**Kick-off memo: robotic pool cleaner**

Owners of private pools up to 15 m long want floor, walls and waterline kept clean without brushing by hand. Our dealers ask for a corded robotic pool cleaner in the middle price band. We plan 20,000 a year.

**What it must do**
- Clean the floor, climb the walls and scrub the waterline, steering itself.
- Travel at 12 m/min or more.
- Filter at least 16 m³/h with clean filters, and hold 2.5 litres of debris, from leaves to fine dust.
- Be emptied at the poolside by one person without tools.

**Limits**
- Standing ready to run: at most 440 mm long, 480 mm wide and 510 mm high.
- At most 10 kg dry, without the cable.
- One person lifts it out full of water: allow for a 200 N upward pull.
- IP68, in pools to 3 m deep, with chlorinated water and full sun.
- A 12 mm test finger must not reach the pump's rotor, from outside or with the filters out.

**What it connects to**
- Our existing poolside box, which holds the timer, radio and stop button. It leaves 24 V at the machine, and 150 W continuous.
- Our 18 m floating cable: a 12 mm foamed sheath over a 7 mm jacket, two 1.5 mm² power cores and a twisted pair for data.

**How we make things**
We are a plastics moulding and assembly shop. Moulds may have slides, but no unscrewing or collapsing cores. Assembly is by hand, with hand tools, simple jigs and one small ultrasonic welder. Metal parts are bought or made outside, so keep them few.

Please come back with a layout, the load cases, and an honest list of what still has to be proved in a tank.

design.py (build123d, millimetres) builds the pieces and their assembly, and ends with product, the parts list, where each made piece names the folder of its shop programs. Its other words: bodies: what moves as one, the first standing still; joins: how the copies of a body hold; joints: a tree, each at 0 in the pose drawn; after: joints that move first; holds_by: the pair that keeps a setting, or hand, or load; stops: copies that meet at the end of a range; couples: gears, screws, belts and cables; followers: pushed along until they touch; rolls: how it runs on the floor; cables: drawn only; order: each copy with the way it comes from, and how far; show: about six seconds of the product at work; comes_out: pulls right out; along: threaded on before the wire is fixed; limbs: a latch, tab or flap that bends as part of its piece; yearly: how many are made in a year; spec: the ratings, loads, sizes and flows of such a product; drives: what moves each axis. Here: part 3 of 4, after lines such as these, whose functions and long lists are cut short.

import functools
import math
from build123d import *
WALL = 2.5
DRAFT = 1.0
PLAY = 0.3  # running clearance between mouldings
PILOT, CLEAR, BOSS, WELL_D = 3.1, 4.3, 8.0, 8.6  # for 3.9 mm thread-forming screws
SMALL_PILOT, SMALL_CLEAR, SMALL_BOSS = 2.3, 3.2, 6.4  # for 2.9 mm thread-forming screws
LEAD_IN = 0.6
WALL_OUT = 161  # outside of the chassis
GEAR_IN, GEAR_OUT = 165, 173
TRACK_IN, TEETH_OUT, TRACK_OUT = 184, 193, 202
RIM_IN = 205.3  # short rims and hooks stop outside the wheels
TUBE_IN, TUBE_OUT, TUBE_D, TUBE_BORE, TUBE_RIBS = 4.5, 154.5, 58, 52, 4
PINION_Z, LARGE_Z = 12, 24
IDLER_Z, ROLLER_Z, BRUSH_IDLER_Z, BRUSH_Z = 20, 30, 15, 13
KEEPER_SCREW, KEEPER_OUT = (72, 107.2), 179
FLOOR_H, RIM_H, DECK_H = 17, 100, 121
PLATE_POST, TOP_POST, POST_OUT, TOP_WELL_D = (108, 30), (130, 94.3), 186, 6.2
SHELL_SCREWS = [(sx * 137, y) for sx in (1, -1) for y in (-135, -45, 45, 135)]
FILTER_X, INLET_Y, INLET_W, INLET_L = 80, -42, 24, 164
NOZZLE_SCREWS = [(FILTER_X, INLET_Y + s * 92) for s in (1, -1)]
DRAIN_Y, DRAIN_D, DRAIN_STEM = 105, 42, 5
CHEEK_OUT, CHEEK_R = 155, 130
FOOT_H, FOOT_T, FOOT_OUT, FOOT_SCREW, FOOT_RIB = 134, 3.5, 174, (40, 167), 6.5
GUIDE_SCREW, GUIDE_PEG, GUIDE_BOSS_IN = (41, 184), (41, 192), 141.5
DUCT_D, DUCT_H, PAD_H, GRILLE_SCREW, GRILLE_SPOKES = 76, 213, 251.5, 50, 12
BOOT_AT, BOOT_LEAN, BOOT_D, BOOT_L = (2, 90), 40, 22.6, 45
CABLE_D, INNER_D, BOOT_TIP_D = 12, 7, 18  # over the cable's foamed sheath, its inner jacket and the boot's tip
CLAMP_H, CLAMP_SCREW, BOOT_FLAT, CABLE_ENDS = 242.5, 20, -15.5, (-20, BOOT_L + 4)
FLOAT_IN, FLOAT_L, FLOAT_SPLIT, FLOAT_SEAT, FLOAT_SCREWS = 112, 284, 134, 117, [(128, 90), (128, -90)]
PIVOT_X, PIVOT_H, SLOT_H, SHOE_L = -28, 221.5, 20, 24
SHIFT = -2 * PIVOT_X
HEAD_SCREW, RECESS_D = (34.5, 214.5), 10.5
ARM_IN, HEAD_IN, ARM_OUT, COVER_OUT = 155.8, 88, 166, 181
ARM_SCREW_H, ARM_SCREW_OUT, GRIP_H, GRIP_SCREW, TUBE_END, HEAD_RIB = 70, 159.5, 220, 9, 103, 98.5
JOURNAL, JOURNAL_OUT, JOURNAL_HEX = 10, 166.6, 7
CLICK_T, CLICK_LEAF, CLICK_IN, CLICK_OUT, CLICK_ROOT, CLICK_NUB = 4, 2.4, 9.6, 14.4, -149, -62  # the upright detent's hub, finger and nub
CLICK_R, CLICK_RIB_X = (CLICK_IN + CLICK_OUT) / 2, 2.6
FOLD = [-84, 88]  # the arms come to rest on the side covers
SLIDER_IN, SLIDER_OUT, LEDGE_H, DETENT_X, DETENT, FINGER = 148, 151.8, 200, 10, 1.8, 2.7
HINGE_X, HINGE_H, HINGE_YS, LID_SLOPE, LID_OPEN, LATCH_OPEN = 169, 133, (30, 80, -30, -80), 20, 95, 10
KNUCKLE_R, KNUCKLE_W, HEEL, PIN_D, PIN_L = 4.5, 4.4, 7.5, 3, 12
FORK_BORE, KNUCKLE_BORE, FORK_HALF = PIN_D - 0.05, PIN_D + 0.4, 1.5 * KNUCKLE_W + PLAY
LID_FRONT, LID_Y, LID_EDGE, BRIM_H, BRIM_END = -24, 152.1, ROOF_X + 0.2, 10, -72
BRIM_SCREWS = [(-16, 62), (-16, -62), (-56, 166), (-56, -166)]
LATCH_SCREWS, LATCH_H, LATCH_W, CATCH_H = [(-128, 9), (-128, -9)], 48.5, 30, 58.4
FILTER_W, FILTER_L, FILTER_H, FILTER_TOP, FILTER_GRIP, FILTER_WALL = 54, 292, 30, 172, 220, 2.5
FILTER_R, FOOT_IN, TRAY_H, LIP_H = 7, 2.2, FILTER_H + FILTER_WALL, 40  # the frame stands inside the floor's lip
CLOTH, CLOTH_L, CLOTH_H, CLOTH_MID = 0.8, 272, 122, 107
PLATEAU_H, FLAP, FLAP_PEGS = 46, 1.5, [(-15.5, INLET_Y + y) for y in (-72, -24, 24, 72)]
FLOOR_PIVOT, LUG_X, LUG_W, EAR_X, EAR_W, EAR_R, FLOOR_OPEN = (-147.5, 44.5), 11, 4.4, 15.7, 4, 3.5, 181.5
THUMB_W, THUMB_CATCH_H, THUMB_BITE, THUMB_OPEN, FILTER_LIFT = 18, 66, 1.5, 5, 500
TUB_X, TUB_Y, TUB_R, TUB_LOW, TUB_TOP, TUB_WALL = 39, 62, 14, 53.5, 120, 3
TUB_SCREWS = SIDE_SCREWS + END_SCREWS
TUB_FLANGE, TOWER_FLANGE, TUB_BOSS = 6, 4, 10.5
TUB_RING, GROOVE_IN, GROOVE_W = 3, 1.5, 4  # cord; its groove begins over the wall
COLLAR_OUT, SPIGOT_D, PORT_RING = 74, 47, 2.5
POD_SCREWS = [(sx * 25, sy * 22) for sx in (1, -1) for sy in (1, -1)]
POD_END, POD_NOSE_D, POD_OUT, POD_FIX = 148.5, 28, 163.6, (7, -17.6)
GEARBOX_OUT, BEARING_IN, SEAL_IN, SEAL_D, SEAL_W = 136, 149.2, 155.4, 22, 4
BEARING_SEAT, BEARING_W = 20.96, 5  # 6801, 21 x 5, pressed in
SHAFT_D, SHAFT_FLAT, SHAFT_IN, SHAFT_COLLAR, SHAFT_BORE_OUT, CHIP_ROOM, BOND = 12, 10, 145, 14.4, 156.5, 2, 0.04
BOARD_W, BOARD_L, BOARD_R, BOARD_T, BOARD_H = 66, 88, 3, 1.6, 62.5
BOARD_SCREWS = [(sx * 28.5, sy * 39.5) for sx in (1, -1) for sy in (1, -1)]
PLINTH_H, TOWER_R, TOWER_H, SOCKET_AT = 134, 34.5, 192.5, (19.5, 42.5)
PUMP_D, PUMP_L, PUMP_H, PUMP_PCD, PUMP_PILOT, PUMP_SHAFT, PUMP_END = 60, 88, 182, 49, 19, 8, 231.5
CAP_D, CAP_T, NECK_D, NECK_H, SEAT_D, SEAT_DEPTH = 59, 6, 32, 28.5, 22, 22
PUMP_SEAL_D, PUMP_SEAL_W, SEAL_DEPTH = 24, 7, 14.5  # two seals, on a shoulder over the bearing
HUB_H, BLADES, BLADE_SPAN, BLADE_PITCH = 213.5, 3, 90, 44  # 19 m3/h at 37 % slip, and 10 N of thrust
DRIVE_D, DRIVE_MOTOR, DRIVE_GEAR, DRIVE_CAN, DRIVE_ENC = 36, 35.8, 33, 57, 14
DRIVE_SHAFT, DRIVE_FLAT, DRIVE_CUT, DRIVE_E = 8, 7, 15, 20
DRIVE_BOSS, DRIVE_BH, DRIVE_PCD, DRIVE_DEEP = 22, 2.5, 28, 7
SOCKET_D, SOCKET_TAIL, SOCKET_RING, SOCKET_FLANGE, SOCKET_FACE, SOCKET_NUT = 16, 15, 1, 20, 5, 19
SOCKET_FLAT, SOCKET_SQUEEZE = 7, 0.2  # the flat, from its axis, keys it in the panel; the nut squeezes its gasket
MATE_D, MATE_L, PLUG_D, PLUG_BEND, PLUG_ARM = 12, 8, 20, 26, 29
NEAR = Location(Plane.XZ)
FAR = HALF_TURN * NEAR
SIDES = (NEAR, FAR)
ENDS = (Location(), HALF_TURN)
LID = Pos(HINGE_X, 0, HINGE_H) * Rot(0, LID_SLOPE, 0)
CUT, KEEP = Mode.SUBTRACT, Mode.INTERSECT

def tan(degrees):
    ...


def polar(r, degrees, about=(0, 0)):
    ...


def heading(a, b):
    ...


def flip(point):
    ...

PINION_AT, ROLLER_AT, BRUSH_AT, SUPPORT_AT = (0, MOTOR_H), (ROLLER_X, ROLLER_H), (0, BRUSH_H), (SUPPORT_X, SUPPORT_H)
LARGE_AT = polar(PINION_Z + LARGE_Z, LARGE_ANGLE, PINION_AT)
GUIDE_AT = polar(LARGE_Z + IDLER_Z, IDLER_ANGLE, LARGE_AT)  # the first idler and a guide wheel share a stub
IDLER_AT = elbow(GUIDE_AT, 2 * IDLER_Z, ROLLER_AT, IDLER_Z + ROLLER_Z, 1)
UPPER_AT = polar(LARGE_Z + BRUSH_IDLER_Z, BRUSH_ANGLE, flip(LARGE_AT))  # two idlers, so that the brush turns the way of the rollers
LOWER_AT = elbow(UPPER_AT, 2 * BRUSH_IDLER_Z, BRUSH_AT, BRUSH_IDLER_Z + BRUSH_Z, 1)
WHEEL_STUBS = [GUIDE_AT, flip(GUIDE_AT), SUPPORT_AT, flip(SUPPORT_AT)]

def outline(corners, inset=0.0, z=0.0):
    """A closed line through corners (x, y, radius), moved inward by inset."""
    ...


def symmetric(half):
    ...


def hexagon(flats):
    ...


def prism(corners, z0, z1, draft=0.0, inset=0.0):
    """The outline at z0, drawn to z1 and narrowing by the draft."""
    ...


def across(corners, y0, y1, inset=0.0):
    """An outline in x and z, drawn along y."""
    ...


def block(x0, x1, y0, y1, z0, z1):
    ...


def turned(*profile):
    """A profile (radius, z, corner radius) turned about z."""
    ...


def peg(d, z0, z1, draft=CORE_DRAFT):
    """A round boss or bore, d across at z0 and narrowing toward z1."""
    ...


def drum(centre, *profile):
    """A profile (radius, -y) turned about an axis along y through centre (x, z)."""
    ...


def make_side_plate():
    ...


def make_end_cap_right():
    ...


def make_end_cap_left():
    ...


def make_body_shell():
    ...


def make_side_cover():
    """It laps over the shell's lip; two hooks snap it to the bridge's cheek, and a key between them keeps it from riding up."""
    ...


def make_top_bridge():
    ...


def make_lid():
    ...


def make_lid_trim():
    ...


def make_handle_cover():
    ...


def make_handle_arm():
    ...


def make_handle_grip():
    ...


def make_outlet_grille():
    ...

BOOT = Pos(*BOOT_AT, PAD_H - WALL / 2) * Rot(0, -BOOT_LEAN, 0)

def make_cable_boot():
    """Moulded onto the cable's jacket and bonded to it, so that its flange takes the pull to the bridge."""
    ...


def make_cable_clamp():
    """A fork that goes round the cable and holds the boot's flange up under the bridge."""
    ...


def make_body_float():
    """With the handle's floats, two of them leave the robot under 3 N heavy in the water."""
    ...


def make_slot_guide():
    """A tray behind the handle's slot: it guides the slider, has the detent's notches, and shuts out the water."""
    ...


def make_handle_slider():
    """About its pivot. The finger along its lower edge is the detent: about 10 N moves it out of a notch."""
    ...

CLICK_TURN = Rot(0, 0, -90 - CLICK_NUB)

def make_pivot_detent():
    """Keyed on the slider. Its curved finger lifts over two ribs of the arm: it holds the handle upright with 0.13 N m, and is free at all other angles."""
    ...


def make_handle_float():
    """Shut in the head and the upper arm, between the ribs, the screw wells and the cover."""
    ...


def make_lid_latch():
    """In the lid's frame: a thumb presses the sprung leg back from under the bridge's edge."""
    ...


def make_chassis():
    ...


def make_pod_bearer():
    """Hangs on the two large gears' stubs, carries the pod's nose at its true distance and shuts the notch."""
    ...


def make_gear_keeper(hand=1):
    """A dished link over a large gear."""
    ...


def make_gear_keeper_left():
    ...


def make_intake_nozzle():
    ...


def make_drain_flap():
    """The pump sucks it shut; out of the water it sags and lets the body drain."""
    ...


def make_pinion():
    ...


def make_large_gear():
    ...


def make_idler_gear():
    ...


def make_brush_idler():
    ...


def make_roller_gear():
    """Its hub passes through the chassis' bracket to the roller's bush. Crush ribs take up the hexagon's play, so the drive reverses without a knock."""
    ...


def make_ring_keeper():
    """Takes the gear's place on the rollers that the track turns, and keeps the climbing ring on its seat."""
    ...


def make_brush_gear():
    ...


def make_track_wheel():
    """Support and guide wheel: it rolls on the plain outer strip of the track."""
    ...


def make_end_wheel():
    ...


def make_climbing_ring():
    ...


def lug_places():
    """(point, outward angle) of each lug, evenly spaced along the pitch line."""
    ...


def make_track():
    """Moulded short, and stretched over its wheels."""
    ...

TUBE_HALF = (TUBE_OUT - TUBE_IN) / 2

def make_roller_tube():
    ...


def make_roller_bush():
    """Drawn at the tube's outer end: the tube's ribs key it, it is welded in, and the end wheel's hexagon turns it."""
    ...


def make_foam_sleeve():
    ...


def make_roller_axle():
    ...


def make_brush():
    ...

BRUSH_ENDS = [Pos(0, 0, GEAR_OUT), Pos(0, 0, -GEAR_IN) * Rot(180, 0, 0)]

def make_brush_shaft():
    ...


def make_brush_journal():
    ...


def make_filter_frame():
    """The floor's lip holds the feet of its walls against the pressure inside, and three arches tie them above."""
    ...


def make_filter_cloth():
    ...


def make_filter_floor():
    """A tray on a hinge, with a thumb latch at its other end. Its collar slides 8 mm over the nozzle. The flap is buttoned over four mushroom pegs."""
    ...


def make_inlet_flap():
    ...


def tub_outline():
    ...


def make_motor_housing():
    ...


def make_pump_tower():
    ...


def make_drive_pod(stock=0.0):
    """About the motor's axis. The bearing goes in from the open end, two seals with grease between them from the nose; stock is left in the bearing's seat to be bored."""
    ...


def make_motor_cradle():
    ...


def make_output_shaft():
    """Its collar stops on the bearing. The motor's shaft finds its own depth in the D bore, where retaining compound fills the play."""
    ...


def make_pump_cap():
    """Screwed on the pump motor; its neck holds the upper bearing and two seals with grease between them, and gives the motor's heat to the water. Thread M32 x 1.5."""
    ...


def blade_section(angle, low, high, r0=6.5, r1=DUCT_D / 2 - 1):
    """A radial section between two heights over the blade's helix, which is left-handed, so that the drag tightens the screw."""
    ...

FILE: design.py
def make_propeller():
    rows = [(0, 0.5, 32), (0.12, 0.9, 35.6), (0.3, 1.15, 36.8), (0.5, 1.2, 37), (0.7, 1.1, 36.8), (0.88, 0.85, 35.8), (1, 0.5, 33)]  # share of the span, half thickness, tip radius
    with BuildPart() as propeller:
        add(turned((0, HUB_H), (7.5, HUB_H), (7.2, PUMP_END + 2, 0.5), (0, PUMP_END + 2)))
        with PolarLocations(0, BLADES):
            add(Solid.make_loft([blade_section(f * BLADE_SPAN, -t, t, r1=r) for f, t, r in rows]))
        add(peg(PUMP_SHAFT + 0.4, HUB_H, PUMP_END) - across([(3.22, HUB_H), (9, HUB_H), (9, PUMP_END), (3.03, PUMP_END)], -9, 9), mode=CUT)
        add(peg(CLEAR, PUMP_END, PUMP_END + 3, 0), mode=CUT)
    return propeller.part


def make_control_board():
    with BuildPart() as board:
        with BuildSketch():
            RectangleRounded(BOARD_W, BOARD_L, BOARD_R)
            with Locations(*BOARD_SCREWS):
                Circle(SMALL_CLEAR / 2, mode=CUT)
        extrude(amount=BOARD_T)
    return board.part


# Bought pieces

def cross_recess(head, top):
    return [Rot(0, 0, a) * across(symmetric([(0.08 * head, top - 0.24 * head), (0.3 * head, top + 0.1)]), -0.06 * head, 0.06 * head) for a in (0, 90)]


def tapping_screw(d, length):
    head, high = 1.9 * d, 0.83 * d
    with BuildPart() as screw:
        add(turned((0, -length), (0.1 * d, -length), (d / 2, 0.8 * d - length), (d / 2, 0), (head / 2, 0), (head / 2, high, 0.42 * d), (0, high)))
        add(cross_recess(head, high), mode=CUT)
    return screw.part


def pan_screw(d, length, head, high):
    with BuildPart() as screw:
        add(turned((0, -length), (0.38 * d, -length), (d / 2, 0.12 * d - length), (d / 2, 0), (head / 2, 0), (head / 2, high, 0.42 * d), (0, high)))
        add(cross_recess(head, high), mode=CUT)
    return screw.part


def make_pump_screw():
    with BuildPart() as screw:
        add(turned((0, -12), (1.6, -12), (2, -11.6), (2, -2.48), (4.48, 0), (0, 0)))
        add(prism(hexagon(2.5), -1.8, 0), mode=CUT)
    return screw.part


def ring(bore, outside, width):
    with BuildPart() as part:
        with BuildSketch():
            Circle(outside / 2)
            Circle(bore / 2, mode=CUT)
        extrude(amount=width)
    return part.part


def o_ring(bore, cord):
    with BuildPart() as part:
        Torus((bore + cord) / 2, cord / 2)
    return part.part


def make_hinge_pin():
    with BuildPart() as pin:
        add(turned((0, -PIN_L), (1.15, -PIN_L), (PIN_D / 2, 0.9 - PIN_L), (PIN_D / 2, 0), (2.6, 0), (2.6, 1.8, 1.7), (0, 1.8)))
    return pin.part


def make_housing_ring():
    """A round O-ring as it lies in the housing's groove."""
    with BuildPart() as cord:
        with BuildSketch(Plane.XZ), Locations((TUB_X - GROOVE_IN + GROOVE_W / 2, 0)):
            Circle(TUB_RING / 2)
        sweep(path=outline(tub_outline(), GROOVE_IN - GROOVE_W / 2))
    return cord.part


def shaft_seal(d, outside, w):
    r, h = d / 2, (outside - d) / 2
    case = [(0.93, 0), (1, 0.1), (1, 0.9), (0.93, 1), (0.76, 1), (0.72, 0.95), (0.72, 0.28)]
    lip = [(0.3, 0.28), (0.25, 0.42), (0.3, 0.56), (0.41, 0.6), (0.41, 0.72), (0.3, 0.76), (0.36, 0.8), (0.36, 0.88), (0.3, 0.95), (0.23, 0.95), (0, 0.72), (0.205, 0.28), (0.22, 0)]
    with BuildPart() as seal:
        add(turned(*[(r + a * h, b * w) for a, b in case], *[(r + a * w, b * w) for a, b in lip]))
    return seal.part


def make_drive_gearbox():
    with BuildPart() as box:
        with Locations((0, 0, -DRIVE_GEAR / 2)):
            Cylinder(DRIVE_D / 2, DRIVE_GEAR)
        chamfer(box.edges().filter_by(GeomType.CIRCLE), 0.4)
        with BuildSketch(Plane.XY.offset(-DRIVE_DEEP - 1), Plane.XY.offset(2 - DRIVE_GEAR)):
            Circle(DRIVE_D / 2)
            Circle(DRIVE_D / 2 - 0.4, mode=CUT)
        extrude(amount=0.5, mode=CUT)  # joints of front cover, ring gear and motor flange
        with Locations((0, 0, DRIVE_BH / 2)):
            Cylinder(DRIVE_BOSS / 2, DRIVE_BH)
        with PolarLocations(DRIVE_PCD / 2, 4, 45):
            Cylinder(1.5, 2 * DRIVE_DEEP, mode=CUT)
        Cylinder(DRIVE_SHAFT / 2 + 0.1, 2 * DRIVE_DEEP, mode=CUT)
    return box.part


def make_drive_motor():
    end = -DRIVE_GEAR - DRIVE_CAN
    with BuildPart() as motor:
        with Locations((0, 0, end + DRIVE_CAN / 2)):
            Cylinder(DRIVE_MOTOR / 2, DRIVE_CAN)
        fillet(motor.edges().group_by(Axis.Z)[0], 1)
        with Locations((0, 0, end + DRIVE_CAN * 0.45)):
            Cylinder(DRIVE_MOTOR / 2 + 0.08, DRIVE_CAN * 0.6)  # flux ring
        with Locations((0, 0, end - DRIVE_ENC / 2)):
            Cylinder(DRIVE_MOTOR * 0.45, DRIVE_ENC)  # encoder under its cap
        with Locations((0, 0, end - DRIVE_ENC - 2)):
            Box(15, 5, 5)  # six-way plug
            with Locations((0, 0, -1)):
                Box(13, 3.6, 4, mode=CUT)
    return motor.part


def make_drive_shaft():
    with BuildPart() as shaft:
        with Locations((0, 0, (DRIVE_E - DRIVE_DEEP) / 2)):
            Cylinder(DRIVE_SHAFT / 2, DRIVE_E + DRIVE_DEEP)
        chamfer(shaft.edges().group_by(Axis.Z)[-1], 0.4)
        with Locations((DRIVE_FLAT, 0, DRIVE_E - DRIVE_CUT / 2)):
            Box(DRIVE_SHAFT, DRIVE_SHAFT, DRIVE_CUT, mode=CUT)
    return shaft.part


def make_pump_motor():
    """Its front face on z = 0."""
    r = PUMP_D / 2
    with BuildPart() as motor:
        add(turned((0, -PUMP_L - 2), (9, -PUMP_L - 2), (9, -PUMP_L), (r, -PUMP_L, 2), (r, 12 - PUMP_L), (r - 0.4, 12.5 - PUMP_L), (r, 13 - PUMP_L), (r, -9), (r - 0.4, -8.5), (r, -8), (r, 0, 0.5),
                   (PUMP_PILOT / 2, 0), (PUMP_PILOT / 2, 2), (PUMP_SHAFT / 2 + 0.1, 2), (PUMP_SHAFT / 2 + 0.1, 10 - PUMP_L), (0, 10 - PUMP_L)))
        with PolarLocations(PUMP_PCD / 2, 4):
            add(peg(4, 0, -8, 0), mode=CUT)
        with Locations((20, 5, -PUMP_L), (20, -5, -PUMP_L)):
            Box(4.8, 0.8, 8)  # terminals
    return motor.part


def make_pump_rotor():
    end = PUMP_END - PUMP_H
    with BuildPart() as shaft:
        add(peg(PUMP_SHAFT, 10.1 - PUMP_L, end, 0))
        chamfer(shaft.edges().group_by(Axis.Z)[-1], LEAD_IN)  # the seals pass the flat on a fitting sleeve
        add(block(3, 9, -9, 9, HUB_H - PUMP_H - 0.5, end), mode=CUT)
        add(peg(4, end, end - 10, 0), mode=CUT)
    return shaft.part


def thin_nut(d, flats, high):
    with BuildPart() as nut:
        add(prism(hexagon(flats), 0, high))
        add(turned((d / 2, 0), (flats, 0), (flats, high - flats / 2 * tan(30)), (flats / 2, high), (d / 2, high)), mode=KEEP)
    return nut.part


def make_supply_socket():
    """The panel's face on z = 0."""
    top = SOCKET_FACE + MATE_L
    with BuildPart() as socket:
        add(turned((0, -SOCKET_TAIL), (SOCKET_D / 2, -SOCKET_TAIL), (SOCKET_D / 2, SOCKET_RING), (SOCKET_FLANGE / 2, SOCKET_RING), (SOCKET_FLANGE / 2, SOCKET_FACE, 0.5), (MATE_D / 2, SOCKET_FACE), (MATE_D / 2, top, 0.5), (0, top)))
        add(block(SOCKET_FLAT, 10, -10, 10, -SOCKET_TAIL, 0), mode=CUT)
        with PolarLocations(3, 4):
            add(peg(1.8, -SOCKET_TAIL, -SOCKET_TAIL - 4, 0))  # solder cups
    return socket.part


def make_supply_cable():
    """The length of the floating cable on which the boot is moulded. Its foamed sheath ends in the boot."""
    with BuildPart() as cable:
        add(peg(INNER_D, *CABLE_ENDS, 0))
        add(peg(CABLE_D, 0, CABLE_ENDS[1], 0))
    return cable.part


def make_supply_plug():
    """Its coupling ring stands on z = 0; the cable leaves along y."""
    r = PLUG_D / 2
    with BuildPart() as plug:
        add(turned((MATE_D / 2, 0), (r, 0, 0.5), (r, 14), (r - 0.5, 14), (r - 0.5, PLUG_BEND + r, 4), (0, PLUG_BEND + r), (0, MATE_L - 0.5), (MATE_D / 2, MATE_L - 0.5)))
        add(drum((0, PLUG_BEND), (0, 0), (r - 1.5, 0), (r - 1.5, -PLUG_ARM, 2), (0, -PLUG_ARM)))
    return plug.part


# Where the pieces stand

def meshed(at, teeth, mate_at, mate_teeth, mate_turn):
    """The turn at which a gear's gaps take its mate's teeth."""
    line = heading(mate_at, at)
    return line + 180 + 180 / teeth - (mate_turn - line) * mate_teeth / teeth


def wheel_turn(facing):
    """The turn at which an end wheel's grooves take the track's teeth."""
    return min((angle for _, angle in lug_places()), key=lambda a: abs((a - facing + 180) % 360 - 180))


ROLLER_TURN = wheel_turn(0)
IDLER_TURN = meshed(IDLER_AT, IDLER_Z, ROLLER_AT, ROLLER_Z, ROLLER_TURN)
GUIDE_TURN = meshed(GUIDE_AT, IDLER_Z, IDLER_AT, IDLER_Z, IDLER_TURN)
LARGE_TURN = meshed(LARGE_AT, LARGE_Z, GUIDE_AT, IDLER_Z, GUIDE_TURN)
PINION_TURN = meshed(PINION_AT, PINION_Z, LARGE_AT, LARGE_Z, LARGE_TURN)
BACK_TURN = meshed(flip(LARGE_AT), LARGE_Z, PINION_AT, PINION_Z, PINION_TURN)
UPPER_TURN = meshed(UPPER_AT, BRUSH_IDLER_Z, flip(LARGE_AT), LARGE_Z, BACK_TURN)
LOWER_TURN = meshed(LOWER_AT, BRUSH_IDLER_Z, UPPER_AT, BRUSH_IDLER_Z, UPPER_TURN)
BRUSH_TURN = meshed(BRUSH_AT, BRUSH_Z, LOWER_AT, BRUSH_IDLER_Z, LOWER_TURN)


def spot(side, at, z=0.0, turn=0.0):
    return side * Pos(*at, z) * Rot(0, 0, turn)


OVER = Rot(180, 0, 0)
ROLLERS = [spot(side, at, 0, turn) for side in SIDES for at, turn in ((ROLLER_AT, ROLLER_TURN), (flip(ROLLER_AT), wheel_turn(180)))]
PODS = [spot(side, PINION_AT) for side in SIDES]
SHAFTS = [pod * Rot(0, 0, PINION_TURN) for pod in PODS]
LARGE_GEARS = [*(spot(side, LARGE_AT, 0, LARGE_TURN) for side in SIDES), spot(NEAR, flip(LARGE_AT), 0, BACK_TURN)]
IDLERS = [spot(side, at, 0, turn) for at, turn in ((GUIDE_AT, GUIDE_TURN), (IDLER_AT, IDLER_TURN)) for side in SIDES]
BRUSH_IDLERS = [spot(NEAR, UPPER_AT, 0, UPPER_TURN), spot(NEAR, LOWER_AT, 0, LOWER_TURN)]
FREE_IDLERS = IDLERS[2:] + BRUSH_IDLERS
TRACK_WHEELS = [spot(side, at) for side in SIDES for at in WHEEL_STUBS]
BRUSH = spot(NEAR, BRUSH_AT, 0, BRUSH_TURN)
PIVOTS = [spot(NEAR, (PIVOT_X, PIVOT_H)), spot(FAR, (-PIVOT_X, PIVOT_H))]
LIDS = [end * LID for end in ENDS]
FILTERS = [end * Pos(FILTER_X, 0) for end in ENDS]
CLOTHS = [place * end * Pos(FILTER_W / 2 - FOOT_IN - FILTER_WALL, 0, TRAY_H) * Rot(0, -DRAFT, 0) * Pos(0, 0, CLOTH_MID - TRAY_H) * Rot(0, -90, 0) for place in FILTERS for end in ENDS]
FLOOR_PINS = [place * Pos(s * (EAR_X + EAR_W / 2), *FLOOR_PIVOT) * Rot(0, s * 90, 0) for place in FILTERS for s in (1, -1)]
SOCKET = Pos(*SOCKET_AT, PLINTH_H)
PLUG = SOCKET * Pos(0, 0, SOCKET_FACE + 0.5)
PINS = [place * (FAR if y > 0 else NEAR) * Pos(0, 0, abs(y) + FORK_HALF) for place in LIDS for y in HINGE_YS]
PUMP = Pos(0, 0, PUMP_H)

if __name__ == "__main__":
    screw, small_screw, long_screw, short_screw = tapping_screw(3.9, 13), tapping_screw(2.9, 9.5), tapping_screw(2.9, 12), tapping_screw(2.9, 8)
    end_screw, axle_screw, motor_screw, pump_screw = pan_screw(4, 8, 8, 3.1), pan_screw(4, 10, 8, 3.1), pan_screw(3, 8, 5.6, 2.4), make_pump_screw()
    washer, pin = ring(5.3, 15, 1), make_hinge_pin()
    side_plate, cap_right, cap_left, side_cover, slot_guide = make_side_plate(), make_end_cap_right(), make_end_cap_left(), make_side_cover(), make_slot_guide()
    lid, trim, latch = make_lid(), make_lid_trim(), make_lid_latch()
    slider, arm, cover, foam, pivot_ring = make_handle_slider(), make_handle_arm(), make_handle_cover(), make_handle_float(), o_ring(10, 2)

    nozzle, drain_flap, bearer, keeper = make_intake_nozzle(), make_drain_flap(), make_pod_bearer(), make_gear_keeper()
    body_float, ring_keeper, detent, brush_idler = make_body_float(), make_ring_keeper(), make_pivot_detent(), make_brush_idler()
    pump_seal = shaft_seal(PUMP_SHAFT, PUMP_SEAL_D, PUMP_SEAL_W)
    pinion, large_gear, idler, roller_gear = make_pinion(), make_large_gear(), make_idler_gear(), make_roller_gear()
    track, track_wheel, end_wheel, climbing_ring = make_track(), make_track_wheel(), make_end_wheel(), make_climbing_ring()
    tube, bush, sleeve, axle, journal = make_roller_tube(), make_roller_bush(), make_foam_sleeve(), make_roller_axle(), make_brush_journal()
    frame, floor, cloth, flap = make_filter_frame(), make_filter_floor(), make_filter_cloth(), make_inlet_flap()
    pod, cradle, output_shaft, pod_ring, drive_seal = make_drive_pod(), make_motor_cradle(), make_output_shaft(), o_ring(SPIGOT_D, PORT_RING), shaft_seal(SHAFT_D, SEAL_D, SEAL_W)
    gearbox, motor, motor_shaft, inner_ring, outer_ring = make_drive_gearbox(), make_drive_motor(), make_drive_shaft(), ring(SHAFT_D, 14.9, BEARING_W), ring(15.4, 21, BEARING_W)
    assembly = Compound(children=[
        Location() * make_chassis(),  # Chassis-1
        Location() * make_body_shell(),  # Body shell-1
        Location() * make_top_bridge(),  # Top bridge-1
        Pos(0, 0, PAD_H) * make_outlet_grille(),  # Outlet grille-1
        BOOT * make_cable_boot(),  # Cable boot-1
        BOOT * make_supply_cable(),  # Supply cable-1
        Pos(*BOOT_AT, CLAMP_H) * make_cable_clamp(),  # Cable clamp-1
        *[side * side_plate for side in SIDES],  # Side plate
        *[side * cap_right for side in SIDES],  # End cap right
        *[side * cap_left for side in SIDES],  # End cap left
        *[side * side_cover for side in SIDES],  # Side cover
        *[side * slot_guide for side in SIDES],  # Slot guide
        *[Pos(*at, RIM_H + WALL) * screw for at in SHELL_SCREWS],  # Shell screw
        *[Pos(sx * FOOT_SCREW[0], sy * FOOT_SCREW[1], FOOT_H + FOOT_T) * screw for sx in (1, -1) for sy in (1, -1)],  # Bridge screw
        *[spot(side, at, CHEEK_OUT) * screw for side in SIDES for at in (GUIDE_SCREW, flip(GUIDE_SCREW))],  # Cover screw
        *[spot(side, at, POST_OUT + WALL) * screw for side in SIDES for at in (PLATE_POST, flip(PLATE_POST))],  # Plate screw
        *[spot(side, at, POST_OUT + WALL) * long_screw for side in SIDES for at in (TOP_POST, flip(TOP_POST))],  # Top screw
        *[place * Pos(0, 0, RIM_IN + WALL) * axle_screw for place in ROLLERS],  # Axle screw
        *[Pos(0, s * GRILLE_SCREW, PAD_H + 2) * small_screw for s in (1, -1)],  # Grille screw
        *[Pos(BOOT_AT[0], BOOT_AT[1] + s * CLAMP_SCREW, PAD_H) * small_screw for s in (1, -1)],  # Clamp screw
        *[end * body_float for end in ENDS],  # Body float
        *[end * Pos(*at, FLOAT_SEAT) * washer for end in ENDS for at in FLOAT_SCREWS],  # Float washer
        *[end * Pos(*at, FLOAT_SEAT + 1) * screw for end in ENDS for at in FLOAT_SCREWS],  # Float screw
        *[place * lid for place in LIDS],  # Lid
        *[place * trim for place in LIDS],  # Lid trim
        *[place * latch for place in LIDS],  # Lid latch
        *[place * Pos(*at, BRIM_H) * OVER * small_screw for place in LIDS for at in BRIM_SCREWS],  # Trim screw
        *[place * Pos(*at, LATCH_H - WALL) * OVER * small_screw for place in LIDS for at in LATCH_SCREWS],  # Latch screw
        *[place * pin for place in PINS],  # Hinge pin
        *[place * slider for place in PIVOTS],  # Handle slider
        *[place * arm for place in PIVOTS],  # Handle arm
        *[place * cover for place in PIVOTS],  # Handle cover
        *[place * foam for place in PIVOTS],  # Handle float
        PIVOTS[0] * Pos(0, GRIP_H) * make_handle_grip(),  # Handle grip-1
        *[place * Pos(0, 0, JOURNAL_OUT - 0.8) * pivot_ring for place in PIVOTS],  # Pivot ring
        *[place * CLICK_TURN * detent for place in PIVOTS],  # Pivot detent
        *[place * Pos(0, 0, JOURNAL_OUT + CLICK_T) * washer for place in PIVOTS],  # Pivot washer
        *[place * Pos(0, 0, JOURNAL_OUT + CLICK_T + 1) * screw for place in PIVOTS],  # Pivot screw
        *[spot(place, (s * GRIP_SCREW, GRIP_H + 2), HEAD_IN + WALL) * screw for place in PIVOTS for s in (1, -1)],  # Grip screw
        *[spot(place, at, TUBE_END + WALL) * screw for place in PIVOTS for at in (HEAD_SCREW, flip(HEAD_SCREW))],  # Head screw
        *[spot(place, (0, ARM_SCREW_H), ARM_SCREW_OUT) * OVER * screw for place in PIVOTS],  # Arm screw
        *[end * Pos(FILTER_X, INLET_Y) * nozzle for end in ENDS],  # Intake nozzle
        *[end * Pos(*at, FLOOR_H - WALL) * OVER * screw for end in ENDS for at in NOZZLE_SCREWS],  # Nozzle screw
        *[end * Pos(FILTER_X, DRAIN_Y, FLOOR_H) * drain_flap for end in ENDS],  # Drain flap
        *[place * frame for place in FILTERS],  # Filter frame
        *[place * floor for place in FILTERS],  # Filter floor
        *[place * pin for place in FLOOR_PINS],  # Floor pin
        *[place * flap for place in FILTERS],  # Inlet flap
        *[place * cloth for place in CLOTHS],  # Filter cloth
        *[side * track for side in SIDES],  # Track
        *[place * track_wheel for place in TRACK_WHEELS],  # Track wheel
        *[place * end_wheel for place in ROLLERS],  # End wheel
        *[place * climbing_ring for place in ROLLERS],  # Climbing ring
        *[place * Pos(0, 0, TUBE_IN + TUBE_HALF) * tube for place in ROLLERS],  # Roller tube
        *[place * Pos(0, 0, TUBE_IN + TUBE_HALF) * sleeve for place in ROLLERS],  # Foam sleeve
        *[place * end * bush for place in ROLLERS for end in (Location(), Pos(0, 0, TUBE_IN + TUBE_OUT) * OVER)],  # Roller bush
        *[spot(side, ROLLER_AT) * axle for side in SIDES],  # Roller axle
        *[place * roller_gear for place in ROLLERS[::2]],  # Roller gear
        *[place * ring_keeper for place in ROLLERS[1::2]],  # Ring keeper
        *[place * large_gear for place in LARGE_GEARS],  # Large gear
        *[place * idler for place in IDLERS],  # Idler gear
        *[place * brush_idler for place in BRUSH_IDLERS],  # Brush idler
        *[place * Pos(0, 0, GEAR_OUT + PLAY) * washer for place in FREE_IDLERS],  # Idler washer
        *[place * Pos(0, 0, GEAR_OUT + PLAY + 1) * screw for place in FREE_IDLERS],  # Idler screw
        *[side * keeper for side in SIDES],  # Gear keeper
        NEAR * make_gear_keeper_left(),  # Gear keeper left-1
        *[spot(side, at, GEAR_OUT + WALL) * screw for side, at in ((NEAR, KEEPER_SCREW), (FAR, KEEPER_SCREW), (NEAR, flip(KEEPER_SCREW)))],  # Keeper screw
        BRUSH * make_brush(),  # Brush-1
        BRUSH * make_brush_shaft(),  # Brush shaft-1
        BRUSH * make_brush_gear(),  # Brush gear-1
        *[BRUSH * end * journal for end in (Location(), OVER)],  # Brush journal
        *[BRUSH * end * washer for end in BRUSH_ENDS],  # Brush washer
        *[BRUSH * end * Pos(0, 0, 1) * end_screw for end in BRUSH_ENDS],  # Brush screw
        Location() * make_motor_housing(),  # Motor housing-1
        Pos(0, 0, TUB_TOP - 0.385 * TUB_RING) * make_housing_ring(),  # Housing ring-1
        Location() * make_pump_tower(),  # Pump tower-1
        *[Pos(*at, TUB_TOP + TOWER_FLANGE) * long_screw for at in TUB_SCREWS],  # Tower screw
        Pos(0, 0, BOARD_H) * make_control_board(),  # Control board-1
        *[Pos(*at, BOARD_H + BOARD_T) * short_screw for at in BOARD_SCREWS],  # Board screw
        SOCKET * make_supply_socket(),  # Supply socket-1
        SOCKET * Pos(0, 0, -SOCKET_SQUEEZE / 2) * ring(SOCKET_D + 0.2, SOCKET_FLANGE, SOCKET_RING + SOCKET_SQUEEZE),  # Socket seal-1
        SOCKET * Pos(0, 0, -WALL) * OVER * thin_nut(SOCKET_D, SOCKET_NUT, 3),  # Socket nut-1
        PLUG * make_supply_plug(),  # Supply plug-1
        PUMP * make_pump_motor(),  # Pump motor-1
        PUMP * make_pump_rotor(),  # Pump rotor-1
        PUMP * make_pump_cap(),  # Pump cap-1
        *[PUMP * Pos(*polar(PUMP_PCD / 2, a), CAP_T - 0.12) * pump_screw for a in range(0, 360, 90)],  # Pump screw
        PUMP * Pos(0, 0, NECK_H - SEAT_DEPTH) * ring(13, 22, 7),  # Pump bearing outer-1
        PUMP * Pos(0, 0, NECK_H - SEAT_DEPTH) * ring(8, 12.5, 7),  # Pump bearing inner-1
        *[PUMP * Pos(0, 0, NECK_H - SEAL_DEPTH + k * PUMP_SEAL_W) * pump_seal for k in (0, 1)],  # Pump seal
        PUMP * Pos(0, 0, CAP_T + 0.39 * PORT_RING) * o_ring(33, PORT_RING),  # Neck ring-1
        Pos(0, 0, TOWER_H) * thin_nut(NECK_D, 41, 7),  # Neck nut-1
        Location() * make_propeller(),  # Propeller-1
        Pos(0, 0, PUMP_END + 2) * end_screw,  # Propeller screw-1
        *[place * pod for place in PODS],  # Drive pod
        *[place * Pos(0, 0, COLLAR_OUT - 1.9) * pod_ring for place in PODS],  # Pod ring
        *[spot(place, at, COLLAR_OUT + 3) * long_screw for place in PODS for at in POD_SCREWS],  # Pod screw
        *[side * bearer for side in SIDES],  # Pod bearer
        *[spot(place, POD_FIX, WALL_OUT + WALL) * long_screw for place in PODS],  # Bearer screw
        *[place * cradle for place in PODS],  # Motor cradle
        *[place * Pos(0, 0, GEARBOX_OUT) * gearbox for place in PODS],  # Drive gearbox
        *[place * Pos(0, 0, GEARBOX_OUT) * motor for place in PODS],  # Drive motor
        *[place * Pos(0, 0, GEARBOX_OUT) * motor_shaft for place in SHAFTS],  # Drive shaft
        *[spot(place, polar(DRIVE_PCD / 2, a), GEARBOX_OUT + WALL) * motor_screw for place in PODS for a in range(45, 360, 90)],  # Motor screw
        *[place * output_shaft for place in SHAFTS],  # Output shaft
        *[place * Pos(0, 0, BEARING_IN) * outer_ring for place in PODS],  # Drive bearing outer
        *[place * Pos(0, 0, BEARING_IN) * inner_ring for place in SHAFTS],  # Drive bearing inner
        *[place * Pos(0, 0, SEAL_IN + k * SEAL_W) * drive_seal for place in PODS for k in (0, 1)],  # Drive seal
        *[place * pinion for place in SHAFTS],  # Pinion
        *[place * Pos(0, 0, GEAR_OUT) * washer for place in SHAFTS],  # Pinion washer
        *[place * Pos(0, 0, GEAR_OUT + 1) * end_screw for place in SHAFTS],  # Pinion screw
    ])


# The product

BLUE, GREEN, GREY, DARK, WHITE, BLACK = "#1f3446 plastic", "#9ad400 plastic", "#7f8e96 plastic", "#45443f plastic", "#dcdde0 plastic", "#17181a plastic"
POM, UP, DOWN, Y = "acetal (POM)", [0, 0, 1], [0, 0, -1], [0, 1, 0]
OUT = {1: [0, -1, 0], 2: [0, 1, 0]}  # outward on the near and the far side
SIDE_NAMES, END_NAMES = {1: "near", 2: "far"}, {1: "front", 2: "rear"}
ROLLER_NAMES = {1: "near front roller", 2: "near rear roller", 3: "far rear roller", 4: "far front roller"}
WHEEL_NAMES = dict(enumerate([f"{side} {kind} wheel {k}" for side in ("near", "far") for kind in ("guide", "support") for k in (1, 2)], 1))
LARGE_NAMES = {1: "near large gear", 2: "far large gear", 3: "brush large gear"}
IDLER_NAMES = {1: "near first idler", 2: "far first idler", 3: "near second idler", 4: "far second idler"}
BRUSH_IDLER_NAMES = {1: "upper brush idler", 2: "lower brush idler"}
GEAR_MOTOR = "planetary gear motor 36 mm, 24 V, 200 rpm, 0.9 N m, 27 to 1, Hall encoder"
PUMP_MOTOR = "brushed DC motor 60 x 88 mm, 24 V, 80 W, 2800 rpm, 0.27 N m"
INLET = "circular connector M12 T, 4 pins, panel supply socket, front mount, 63 V, 12 A, IP68"


def made(material, finish, *names):
    return {name: {"folder": name.lower().replace(" ", "_"), "material": material, "finish": finish} for name in names}


def stainless(standard, *names):
    return {name: {"bought": standard, "material": "stainless steel 316", "finish": "stainless steel"} for name in names}


def rubber(standard, name, **more):
    return {name: {"bought": standard, "material": "rubber NBR", "finish": "black rubber", **more}}


def thread(male, d, pitch, start, end):
    return {"male": male, "d": d, "pitch": pitch, "from": list(start), "to": list(end)}


def copies(name, count, group=1):
    """The copies of a piece that belong to the first, second ... group of that many."""
    return [f"{name}-{k}" for k in range((group - 1) * count + 1, group * count + 1)]


def point(place, x=0.0, y=0.0, z=0.0):
    return [round(v, 4) for v in (place * Pos(x, y, z)).position]


def way(place, x=0.0, y=0.0, z=0.0):
    return [b - a for a, b in zip(point(place), point(place, x, y, z))]


def back(direction):
    return [-v for v in direction]


def put(names, direction=None, travel=20, **more):
    return {"put": [names] if isinstance(names, str) else names, **({"from": direction, "travel": travel} if direction else {}), **more}


def hinge(name, place, z, moves=None):
    return {"name": name, "type": "hinge", "on": "frame", "moves": moves or name, "at": point(place, z=z), "axis": Y}


def mesh(follows, drive, ratio, follower, driver):
    return {"follows": follows, "drive": drive, "ratio": -ratio, "between": [follower, driver]}


def pod_steps(k):
    out, side = OUT[k], SIDE_NAMES[k]
    return [
        {"group": f"{side} motor", "steps": [put([f"Drive gearbox-{k}", f"Drive motor-{k}", f"Drive shaft-{k}"]), put(f"Motor cradle-{k}", out, 100), put(copies("Motor screw", 4, k), out)]},
        {"group": f"{side} shaft", "steps": [put(f"Output shaft-{k}"), put([f"Drive bearing outer-{k}", f"Drive bearing inner-{k}"], out, 30)]},
        {"group": f"{side} pod", "steps": [
            put(f"Drive pod-{k}"), put(f"@{side} shaft", back(out), 120), put(f"Pod ring-{k}", back(out)),
            *(put(name, out) for name in copies("Drive seal", 2, k)), put(f"@{side} motor", back(out), 120)]},
        put(f"@{side} pod", out, 60), put(copies("Pod screw", 4, k), out)]


def roller_steps(k):
    out = OUT[(k + 1) // 2]
    return [
        {"group": f"roller {k}", "steps": [put(f"Roller tube-{k}"), put(f"Foam sleeve-{k}", out, 170), put(f"Roller bush-{2 * k - 1}", out, 30), put(f"Roller bush-{2 * k}", back(out), 30)]},
        put(f"@roller {k}", [math.copysign(1, point(ROLLERS[k - 1])[0]), 0, 0], 70)]


def on_hub(k):
    return f"{'Roller gear' if k % 2 else 'Ring keeper'}-{(k + 1) // 2}"


def end_wheel_steps(k):
    out = OUT[(k + 1) // 2]
    return [
        {"group": f"end wheel {k}", "steps": [put(f"End wheel-{k}"), put(f"Climbing ring-{k}", back(out), 40), put(on_hub(k), back(out), 30)]},
        put(f"@end wheel {k}", out, 70)]


def floor_axis(k):
    return {"at": point(FILTERS[k - 1], 0, *FLOOR_PIVOT), "axis": way(FILTERS[k - 1], x=-1)}


def filter_steps(k):
    inward = [way(place, z=6) for place in CLOTHS[2 * k - 2:2 * k]]
    return [
        {"group": f"filter {k}", "steps": [
            put(f"Filter frame-{k}"), *(put(name, path=[off, [0, 0, -150]]) for name, off in zip(copies("Filter cloth", 2, k), inward)),
            {"group": f"filter floor {k}", "steps": [put(f"Filter floor-{k}"), put(f"Inlet flap-{k}", UP)]},
            put(f"@filter floor {k}", way(FILTERS[k - 1], 0, -0.8, -0.6), 40, turn={**floor_axis(k), "angle": 45}),
            *(put(name, way(place, z=1), 16) for name, place in zip(copies("Floor pin", 2, k), FLOOR_PINS[2 * k - 2:]))]},
        put(f"@filter {k}", FILTER_WAYS[k - 1], 230)]


def lid_steps(k):
    up = way(LIDS[k - 1], z=1)
    return [
        {"group": f"lid {k}", "steps": [put(f"Lid-{k}"), put(f"Lid latch-{k}", back(up), 40), put(copies("Latch screw", 2, k), back(up)), put(f"Lid trim-{k}", up, 80), put(copies("Trim screw", 4, k), back(up))]},
        put(f"@lid {k}", way(LIDS[k - 1], 0.6, 0, 0.8), 60, turn={"at": point(LIDS[k - 1]), "axis": way(LIDS[k - 1], y=1), "angle": 45}),
        *(put(name, way(place, z=1), 16) for name, place in zip(copies("Hinge pin", 4, k), PINS[4 * k - 4:]))]


def lid_open(k):
    """The way is free for a filter: its lid is open, and the handle stands at the other end of its slots."""
    return {f"{END_NAMES[k]} latch": LATCH_OPEN, f"{END_NAMES[k]} lid": LID_OPEN, **({"handle shift": SHIFT} if k == 2 else {})}


def each(steps, *numbers):
    return [step for k in numbers for step in steps(k)]


def lead(d, finish, *points):
    return {"d": d, "finish": finish, "through": [["frame", list(at), list(direction)] for at, direction in points]}


FINGER_H = LEDGE_H + 0.15 - PIVOT_H
BOOT_DOWN = way(BOOT, z=-1)
FILTER_WAYS = [way(place, tan(DRAFT), 0, 1) for place in FILTERS]  # a filter lifts out along its own inner wall
HEADER_H = BOARD_H + BOARD_T + 7

product = {
    "name": "BWT robotic pool cleaner",
    "yearly": 20000,
    "pieces": {
        **made("ABS", DARK, "Chassis", "Gear keeper", "Gear keeper left"),
        **made("ASA", BLUE, "Body shell", "Top bridge", "Outlet grille", "Side plate", "Side cover", "Handle arm", "Handle grip"),
        **made("ASA", GREY, "End cap right", "End cap left"),
        **made("ASA", GREEN, "Lid trim", "Handle cover"),
        **made("ASA", BLACK, "Slot guide"),
        **made("PC", "clear", "Lid"),
        **made(POM, GREY, "Lid latch"),
        **made(POM, BLACK, "Handle slider", "Pivot detent"),
        **made(POM, WHITE, "Track wheel", "End wheel", "Roller tube", "Roller bush", "Brush journal"),
        **made(POM, WHITE, "Pinion", "Large gear", "Idler gear", "Brush idler", "Roller gear"),  # the water lubricates them; nylon would swell in it
        **made(POM, "#b8b08c plastic", "Pod bearer"),
        **made(POM, DARK, "Brush gear", "Ring keeper", "Cable clamp"),
        **made("ABS", GREY, "Intake nozzle"),
        **made("ABS", WHITE, "Filter frame", "Filter floor"),
        **made("PBT-GF30", BLACK, "Motor housing", "Pump tower", "Drive pod", "Motor cradle", "Propeller"),
        **made("TPU", "#a3a29e plastic", "Track", "Cable boot"),
        **made("PVC", GREY, "Brush"),  # a soft, plasticised grade
        **made("silicone", "grey rubber", "Inlet flap", "Drain flap"),
        **made("foam", "black foam", "Foam sleeve", "Climbing ring"),  # PVA sponge
        **made("foam", "dark grey foam", "Handle float", "Body float"),  # closed-cell polypropylene, 100 g a litre
        **made("fabric", "white fabric", "Filter cloth"),  # looped polyester microfibre
        **made("stainless steel 316", "stainless steel", "Roller axle", "Brush shaft", "Output shaft"),
        **made("aluminium 6061-T6", "anodised aluminium", "Pump cap"),
        **made("FR4", "green", "Control board"),
        **stainless("TAPPING 3.9x13", "Shell screw", "Bridge screw", "Cover screw", "Plate screw", "Pivot screw", "Grip screw", "Head screw", "Arm screw", "Nozzle screw", "Idler screw", "Keeper screw", "Float screw"),
        **stainless("TAPPING 2.9x9.5", "Grille screw", "Clamp screw", "Trim screw", "Latch screw"),
        **stainless("TAPPING 2.9x12", "Tower screw", "Pod screw", "Bearer screw", "Top screw"),
        **stainless("TAPPING 2.9x8", "Board screw"),
        # All machine screws come with a patch of thread lock
        **stainless("ISO7045 M4x10", "Axle screw"),
        **stainless("ISO7045 M4x8", "Pinion screw", "Propeller screw", "Brush screw"),
        **stainless("ISO7045 M3x8", "Motor screw"),
        **stainless("ISO10642 M4x12", "Pump screw"),
        **stainless("grooved pin 3 x 12, round head, stainless, ISO 8746", "Hinge pin", "Floor pin"),
        **stainless("large washer ISO7093 M5, 15 x 1", "Pivot washer", "Idler washer", "Pinion washer", "Brush washer", "Float washer"),
        **rubber("ORING 10x2", "Pivot ring"),
        **rubber("ORING 47x2.5", "Pod ring"),
        **rubber("ORING 33x2.5", "Neck ring"),
        **rubber("O-ring 118 x 3, NBR 70", "Housing ring", grams=3.3),
        **rubber("rotary shaft seal 12 x 22 x 4, type A, nbr, stainless spring", "Drive seal", grams=2.6),
        **rubber("rotary shaft seal 8 x 24 x 7, type A, nbr, stainless spring", "Pump seal", grams=6),
        **rubber(INLET, "Socket seal", grams=0.2),
        "Supply socket": {"bought": INLET, "material": "stainless steel 316", "finish": "stainless steel", "grams": 21,
                          "threads": [thread(True, SOCKET_D, 1.5, (0, 0, SOCKET_RING), (0, 0, -SOCKET_TAIL)), thread(True, MATE_D, 1, (0, 0, SOCKET_FACE), (0, 0, SOCKET_FACE + MATE_L))]},
        "Socket nut": {"bought": INLET, "material": "stainless steel 316", "finish": "stainless steel", "grams": 2.8, "threads": [thread(False, SOCKET_D, 1.5, (0, 0, 0), (0, 0, 3))]},
        "Supply plug": {"bought": "circular cable plug M12 T, 4 pins, angled, 63 V, 12 A, IP68", "material": "TPU", "finish": "black plastic", "grams": 23,
                        "threads": [thread(False, MATE_D, 1, (0, 0, 0), (0, 0, MATE_L - 0.5))]},  # only its ring turns
        "Supply cable": {"bought": "floating supply cable, 12 mm, 2 x 1.5 mm2 and a twisted pair, 7 mm TPU jacket in a foamed TPU sheath", "material": "TPU", "finish": "grey rubber", "grams": 6.7},
        "Neck nut": {"bought": "locknut M32 x 1.5, PVDF", "material": "PVDF", "finish": "white plastic", "grams": 8, "threads": [thread(False, NECK_D, 1.5, (0, 0, 0), (0, 0, 7))]},
        "Drive bearing outer": {"bought": "BEARING 6801"}, "Drive bearing inner": {"bought": "BEARING 6801"},
        "Pump bearing outer": {"bought": "BEARING 608"}, "Pump bearing inner": {"bought": "BEARING 608"},
        "Drive gearbox": {"bought": GEAR_MOTOR, "material": "steel and zinc", "finish": "steel", "grams": 152,
                          "threads": [thread(False, 3, 0.5, (*polar(DRIVE_PCD / 2, a), 0), (*polar(DRIVE_PCD / 2, a), -DRIVE_DEEP)) for a in range(45, 360, 90)]},
        "Drive motor": {"bought": GEAR_MOTOR, "material": "zinc steel", "finish": "grey zinc steel", "grams": 227},
        "Drive shaft": {"bought": GEAR_MOTOR, "material": "steel C45", "finish": "steel", "grams": 11},
        "Pump motor": {"bought": PUMP_MOTOR, "material": "zinc steel", "finish": "grey zinc steel", "grams": 1000,
                       "threads": [thread(False, 4, 0.7, (*polar(PUMP_PCD / 2, a), 0), (*polar(PUMP_PCD / 2, a), -8)) for a in range(0, 360, 90)]},
        "Pump rotor": {"bought": PUMP_MOTOR, "material": "stainless steel 316", "finish": "stainless steel", "grams": 46,
                       "threads": [thread(False, 4, 0.7, (0, 0, PUMP_END - PUMP_H), (0, 0, PUMP_END - PUMP_H - 10))]},
    },
    "bodies": {
        "frame": ["Chassis-1"],
        **{f"{side} pinion": [f"{name}-{k}" for name in ("Drive shaft", "Output shaft", "Drive bearing inner", "Pinion", "Pinion washer", "Pinion screw")] for k, side in SIDE_NAMES.items()},
        **{name: [f"Large gear-{k}"] for k, name in LARGE_NAMES.items()},
        **{name: [f"Idler gear-{k}"] for k, name in IDLER_NAMES.items()},
        **{name: [f"Brush idler-{k}"] for k, name in BRUSH_IDLER_NAMES.items()},
        **{name: [f"{piece}-{k}" for piece in ("End wheel", "Climbing ring", "Roller tube", "Foam sleeve")] + copies("Roller bush", 2, k) + [on_hub(k)] for k, name in ROLLER_NAMES.items()},
        **{name: [f"Track wheel-{k}"] for k, name in WHEEL_NAMES.items()},
        "brush": ["Brush-1", "Brush shaft-1", "Brush gear-1", *copies("Brush journal", 2), *copies("Brush washer", 2), *copies("Brush screw", 2)],
        "propeller": ["Pump rotor-1", "Pump bearing inner-1", "Propeller-1", "Propeller screw-1"],
        "sliders": [*copies("Handle slider", 2), *copies("Pivot detent", 2), *copies("Pivot washer", 2), *copies("Pivot screw", 2), *copies("Pivot ring", 2)],
        "handle": [*copies("Handle arm", 2), *copies("Handle cover", 2), *copies("Handle float", 2), "Handle grip-1", *copies("Grip screw", 4), *copies("Head screw", 4), *copies("Arm screw", 2)],
        **{f"{end} lid": [f"Lid-{k}", f"Lid trim-{k}", f"Lid latch-{k}", *copies("Trim screw", 4, k), *copies("Latch screw", 2, k)] for k, end in END_NAMES.items()},
        **{f"{end} filter": [f"Filter frame-{k}", *copies("Filter cloth", 2, k)] for k, end in END_NAMES.items()},
        **{f"{end} floor": [f"Filter floor-{k}", f"Inlet flap-{k}", *copies("Floor pin", 2, k)] for k, end in END_NAMES.items()},
    },
    "joins": [
        *[[f"End cap {hand}-{k}", f"Side plate-{k}", "snap"] for hand in ("right", "left") for k in (1, 2)],
        *[[f"Drain flap-{k}", "Chassis-1", "snap"] for k in (1, 2)],
        *[[f"Side cover-{k}", "Top bridge-1", "snap"] for k in (1, 2)],
        *[[name, f"Filter floor-{k}", "press"] for k in (1, 2) for name in copies("Floor pin", 2, k)],
        *[[f"Inlet flap-{k}", f"Filter floor-{k}", "snap"] for k in (1, 2)],
        *[[name, f"Filter frame-{k}", "glue"] for k in (1, 2) for name in copies("Filter cloth", 2, k)],
        *[[name, "Body shell-1", "press"] for name in copies("Hinge pin", 8)],
        *[[name, f"Roller tube-{k}", "weld"] for k in ROLLER_NAMES for name in copies("Roller bush", 2, k)],
        *[[f"Foam sleeve-{k}", f"Roller tube-{k}", "press"] for k in ROLLER_NAMES],
        *[[f"Climbing ring-{k}", f"End wheel-{k}", "press"] for k in ROLLER_NAMES],
        *[[f"Roller gear-{k}", f"End wheel-{2 * k - 1}", "press"] for k in (1, 2)],
        ["Cable boot-1", "Top bridge-1", "press"], ["Cable boot-1", "Supply cable-1", "overmould"],
        *[[name, f"Drive pod-{k}", "press"] for k in (1, 2) for name in (f"Drive bearing outer-{k}", *copies("Drive seal", 2, k))],
        *[[f"Drive shaft-{k}", f"Output shaft-{k}", "glue"] for k in (1, 2)],  # the D carries the torque
        *[[f"Drive bearing inner-{k}", f"Output shaft-{k}", "press"] for k in (1, 2)],
        *[[name, "Pump cap-1", "press"] for name in ("Pump bearing outer-1", *copies("Pump seal", 2))], ["Pump bearing inner-1", "Pump rotor-1", "press"],
    ],
    "joints": [
        *[hinge(f"{side} drive", PODS[k - 1], GEAR_IN, f"{side} pinion") for k, side in SIDE_NAMES.items()],
        *[hinge(name, LARGE_GEARS[k - 1], GEAR_IN + 4) for k, name in LARGE_NAMES.items()],
        *[hinge(name, IDLERS[k - 1], GEAR_IN + 4) for k, name in IDLER_NAMES.items()],
        *[hinge(name, BRUSH_IDLERS[k - 1], GEAR_IN + 4) for k, name in BRUSH_IDLER_NAMES.items()],
        *[hinge(name, ROLLERS[k - 1], TUBE_OUT / 2) for k, name in ROLLER_NAMES.items()],
        *[hinge(name, TRACK_WHEELS[k - 1], TEETH_OUT) for k, name in WHEEL_NAMES.items()],
        hinge("brush", BRUSH, 0),
        {"name": "pump", "type": "hinge", "on": "frame", "moves": "propeller", "at": [0, 0, PUMP_H], "axis": UP},
        {"name": "handle shift", "type": "slide", "on": "frame", "moves": "sliders", "at": [PIVOT_X, 0, PIVOT_H], "axis": [1, 0, 0], "range": [0, SHIFT], "holds_by": ["Handle slider-1", "Slot guide-1"]},
        # Two detents keep the handle upright and the squeezed rings damp it; on a wall its floats swing it toward the waterline.
        {"name": "handle tilt", "type": "hinge", "on": "sliders", "moves": "handle", "at": [PIVOT_X, 0, PIVOT_H], "axis": Y, "range": FOLD, "holds_by": ["Pivot detent-1", "Handle arm-1"]},
        *[{"name": f"{end} lid", "type": "hinge", "on": "frame", "moves": f"{end} lid", "at": point(LIDS[k - 1]), "axis": way(LIDS[k - 1], y=1), "range": [0, LID_OPEN], "after": {f"{end} latch": LATCH_OPEN}} for k, end in END_NAMES.items()],
        *[{"name": f"{end} filter", "type": "slide", "on": "frame", "moves": f"{end} filter", "at": point(FILTERS[k - 1], z=FILTER_H), "axis": FILTER_WAYS[k - 1], "range": [0, FILTER_LIFT], "comes_out": True, "holds_by": "hand",
           "after": lid_open(k)} for k, end in END_NAMES.items()],
        *[{"name": f"{end} floor", "type": "hinge", "on": f"{end} filter", "moves": f"{end} floor", **floor_axis(k), "range": [0, FLOOR_OPEN], "holds_by": [f"{end} thumb latch", f"Filter frame-{k}"],
           "after": {**lid_open(k), f"{end} filter": FILTER_LIFT, f"{end} thumb latch": THUMB_OPEN}} for k, end in END_NAMES.items()],
    ],
    "limbs": [
        *[{"name": f"{end} latch", "of": f"Lid latch-{k}", "box": [[-152, -16, 41], [-143.5, 16, 70]], "at": point(LIDS[k - 1], -145, 0, 41), "axis": way(LIDS[k - 1], y=1), "range": [0, LATCH_OPEN]} for k, end in END_NAMES.items()],
        *[{"name": f"{side} detent", "of": f"Handle slider-{k}", "box": [[-12.5, FINGER_H - 3, SLIDER_IN - 1], [13.6, FINGER_H + FINGER + 0.9, SLIDER_OUT + 1]],
           "at": point(PIVOTS[k - 1], -12.5, FINGER_H + 0.5 + FINGER / 2, SLIDER_IN + 1.5), "axis": way(PIVOTS[k - 1], z=1), "range": [0, 4.5]} for k, side in SIDE_NAMES.items()],
        *[{"name": f"{side} tilt detent", "of": f"Pivot detent-{k}", "box": [[-15, -16, JOURNAL_OUT - 3], [15, -7.1, JOURNAL_OUT + CLICK_T]],
           "at": point(PIVOTS[k - 1] * CLICK_TURN, *polar(CLICK_R, CLICK_ROOT), JOURNAL_OUT + CLICK_LEAF / 2), "axis": way(PIVOTS[k - 1] * CLICK_TURN, *polar(1, (CLICK_ROOT + CLICK_NUB) / 2)), "range": [0, 6.5]} for k, side in SIDE_NAMES.items()],
        *[{"name": f"{end} thumb latch", "of": f"Filter floor-{k}", "box": [[-THUMB_W, FILTER_L / 2 - 4, LIP_H + 1], [THUMB_W, FILTER_L / 2 + 8, THUMB_CATCH_H + 15]],
           "at": point(FILTERS[k - 1], 0, FILTER_L / 2 - 0.8, LIP_H + 1), "axis": way(FILTERS[k - 1], x=-1), "range": [0, THUMB_OPEN]} for k, end in END_NAMES.items()],
        *[{"name": f"{end} flap", "of": f"Inlet flap-{k}", "box": [[-11.5, INLET_Y - 90, PLATEAU_H - 1], [16, INLET_Y + 90, PLATEAU_H + 3]],
           "at": point(FILTERS[k - 1], -11.5, INLET_Y, PLATEAU_H + FLAP / 2), "axis": way(FILTERS[k - 1], y=-1), "range": [0, 60]} for k, end in END_NAMES.items()],
    ],
    "followers": [
        *[{"joint": f"{side} detent", "between": [f"{side} detent", f"Slot guide-{k}"], "toward": -1} for k, side in SIDE_NAMES.items()],
        *[{"joint": f"{side} tilt detent", "between": [f"{side} tilt detent", f"Handle arm-{k}"], "toward": -1} for k, side in SIDE_NAMES.items()],
    ],
    "stops": [
        *[{"joint": "handle shift", "at": at, "between": ["Handle slider-1", "Top bridge-1"]} for at in (0, SHIFT)],
        *[{"joint": "handle tilt", "at": at, "between": ["Handle arm-1", "Side cover-1"]} for at in FOLD],
        *[{"joint": f"{end} lid", "at": at, "between": [f"Lid trim-{k}", "Body shell-1"]} for k, end in END_NAMES.items() for at in (0, LID_OPEN)],
        *[{"joint": f"{end} filter", "at": 0, "between": [f"Filter floor-{k}", "Chassis-1"]} for k, end in END_NAMES.items()],
        *[{"joint": f"{end} floor", "at": at, "between": [f"Filter floor-{k}", f"Filter frame-{k}"]} for k, end in END_NAMES.items() for at in (0, FLOOR_OPEN)],
    ],
    "couples": [
        *[couple for k, side in SIDE_NAMES.items() for couple in (
            mesh(f"{side} large gear", f"{side} drive", PINION_Z / LARGE_Z, f"Large gear-{k}", f"Pinion-{k}"),
            mesh(f"{side} first idler", f"{side} large gear", LARGE_Z / IDLER_Z, f"Idler gear-{k}", f"Large gear-{k}"),
            mesh(f"{side} second idler", f"{side} first idler", 1, f"Idler gear-{k + 2}", f"Idler gear-{k}"),
            mesh(ROLLER_NAMES[2 * k - 1], f"{side} second idler", IDLER_Z / ROLLER_Z, f"Roller gear-{k}", f"Idler gear-{k + 2}"),
            {"follows": ROLLER_NAMES[2 * k], "drive": ROLLER_NAMES[2 * k - 1], "between": [f"End wheel-{2 * k}", f"End wheel-{2 * k - 1}"], "belt": f"Track-{k}"},
            *({"follows": WHEEL_NAMES[n], "drive": ROLLER_NAMES[2 * k - 1], "between": [f"Track wheel-{n}", f"End wheel-{2 * k - 1}"], "belt": f"Track-{k}"} for n in range(4 * k - 3, 4 * k + 1)))],
        mesh("brush large gear", "near drive", PINION_Z / LARGE_Z, "Large gear-3", "Pinion-1"),
        mesh("upper brush idler", "brush large gear", LARGE_Z / BRUSH_IDLER_Z, "Brush idler-1", "Large gear-3"),
        mesh("lower brush idler", "upper brush idler", 1, "Brush idler-2", "Brush idler-1"),
        mesh("brush", "lower brush idler", BRUSH_IDLER_Z / BRUSH_Z, "Brush gear-1", "Brush idler-2"),
    ],
    "drives": [
        *[{"joint": f"{side} drive", "by": [f"Drive gearbox-{k}", f"Drive shaft-{k}"], "rated": 0.9, "peak": 1.7, "speed": 1200, "brake": False} for k, side in SIDE_NAMES.items()],
        {"joint": "pump", "by": ["Pump motor-1", "Pump rotor-1"], "rated": 0.27, "peak": 0.38, "speed": 16800, "brake": False},
    ],

    "rolls": {"along": [1, 0, 0], "wheels": [[name, f"Foam sleeve-{k}", f"Climbing ring-{k}"] for k, name in ROLLER_NAMES.items()], "driven_by": "near front roller"},
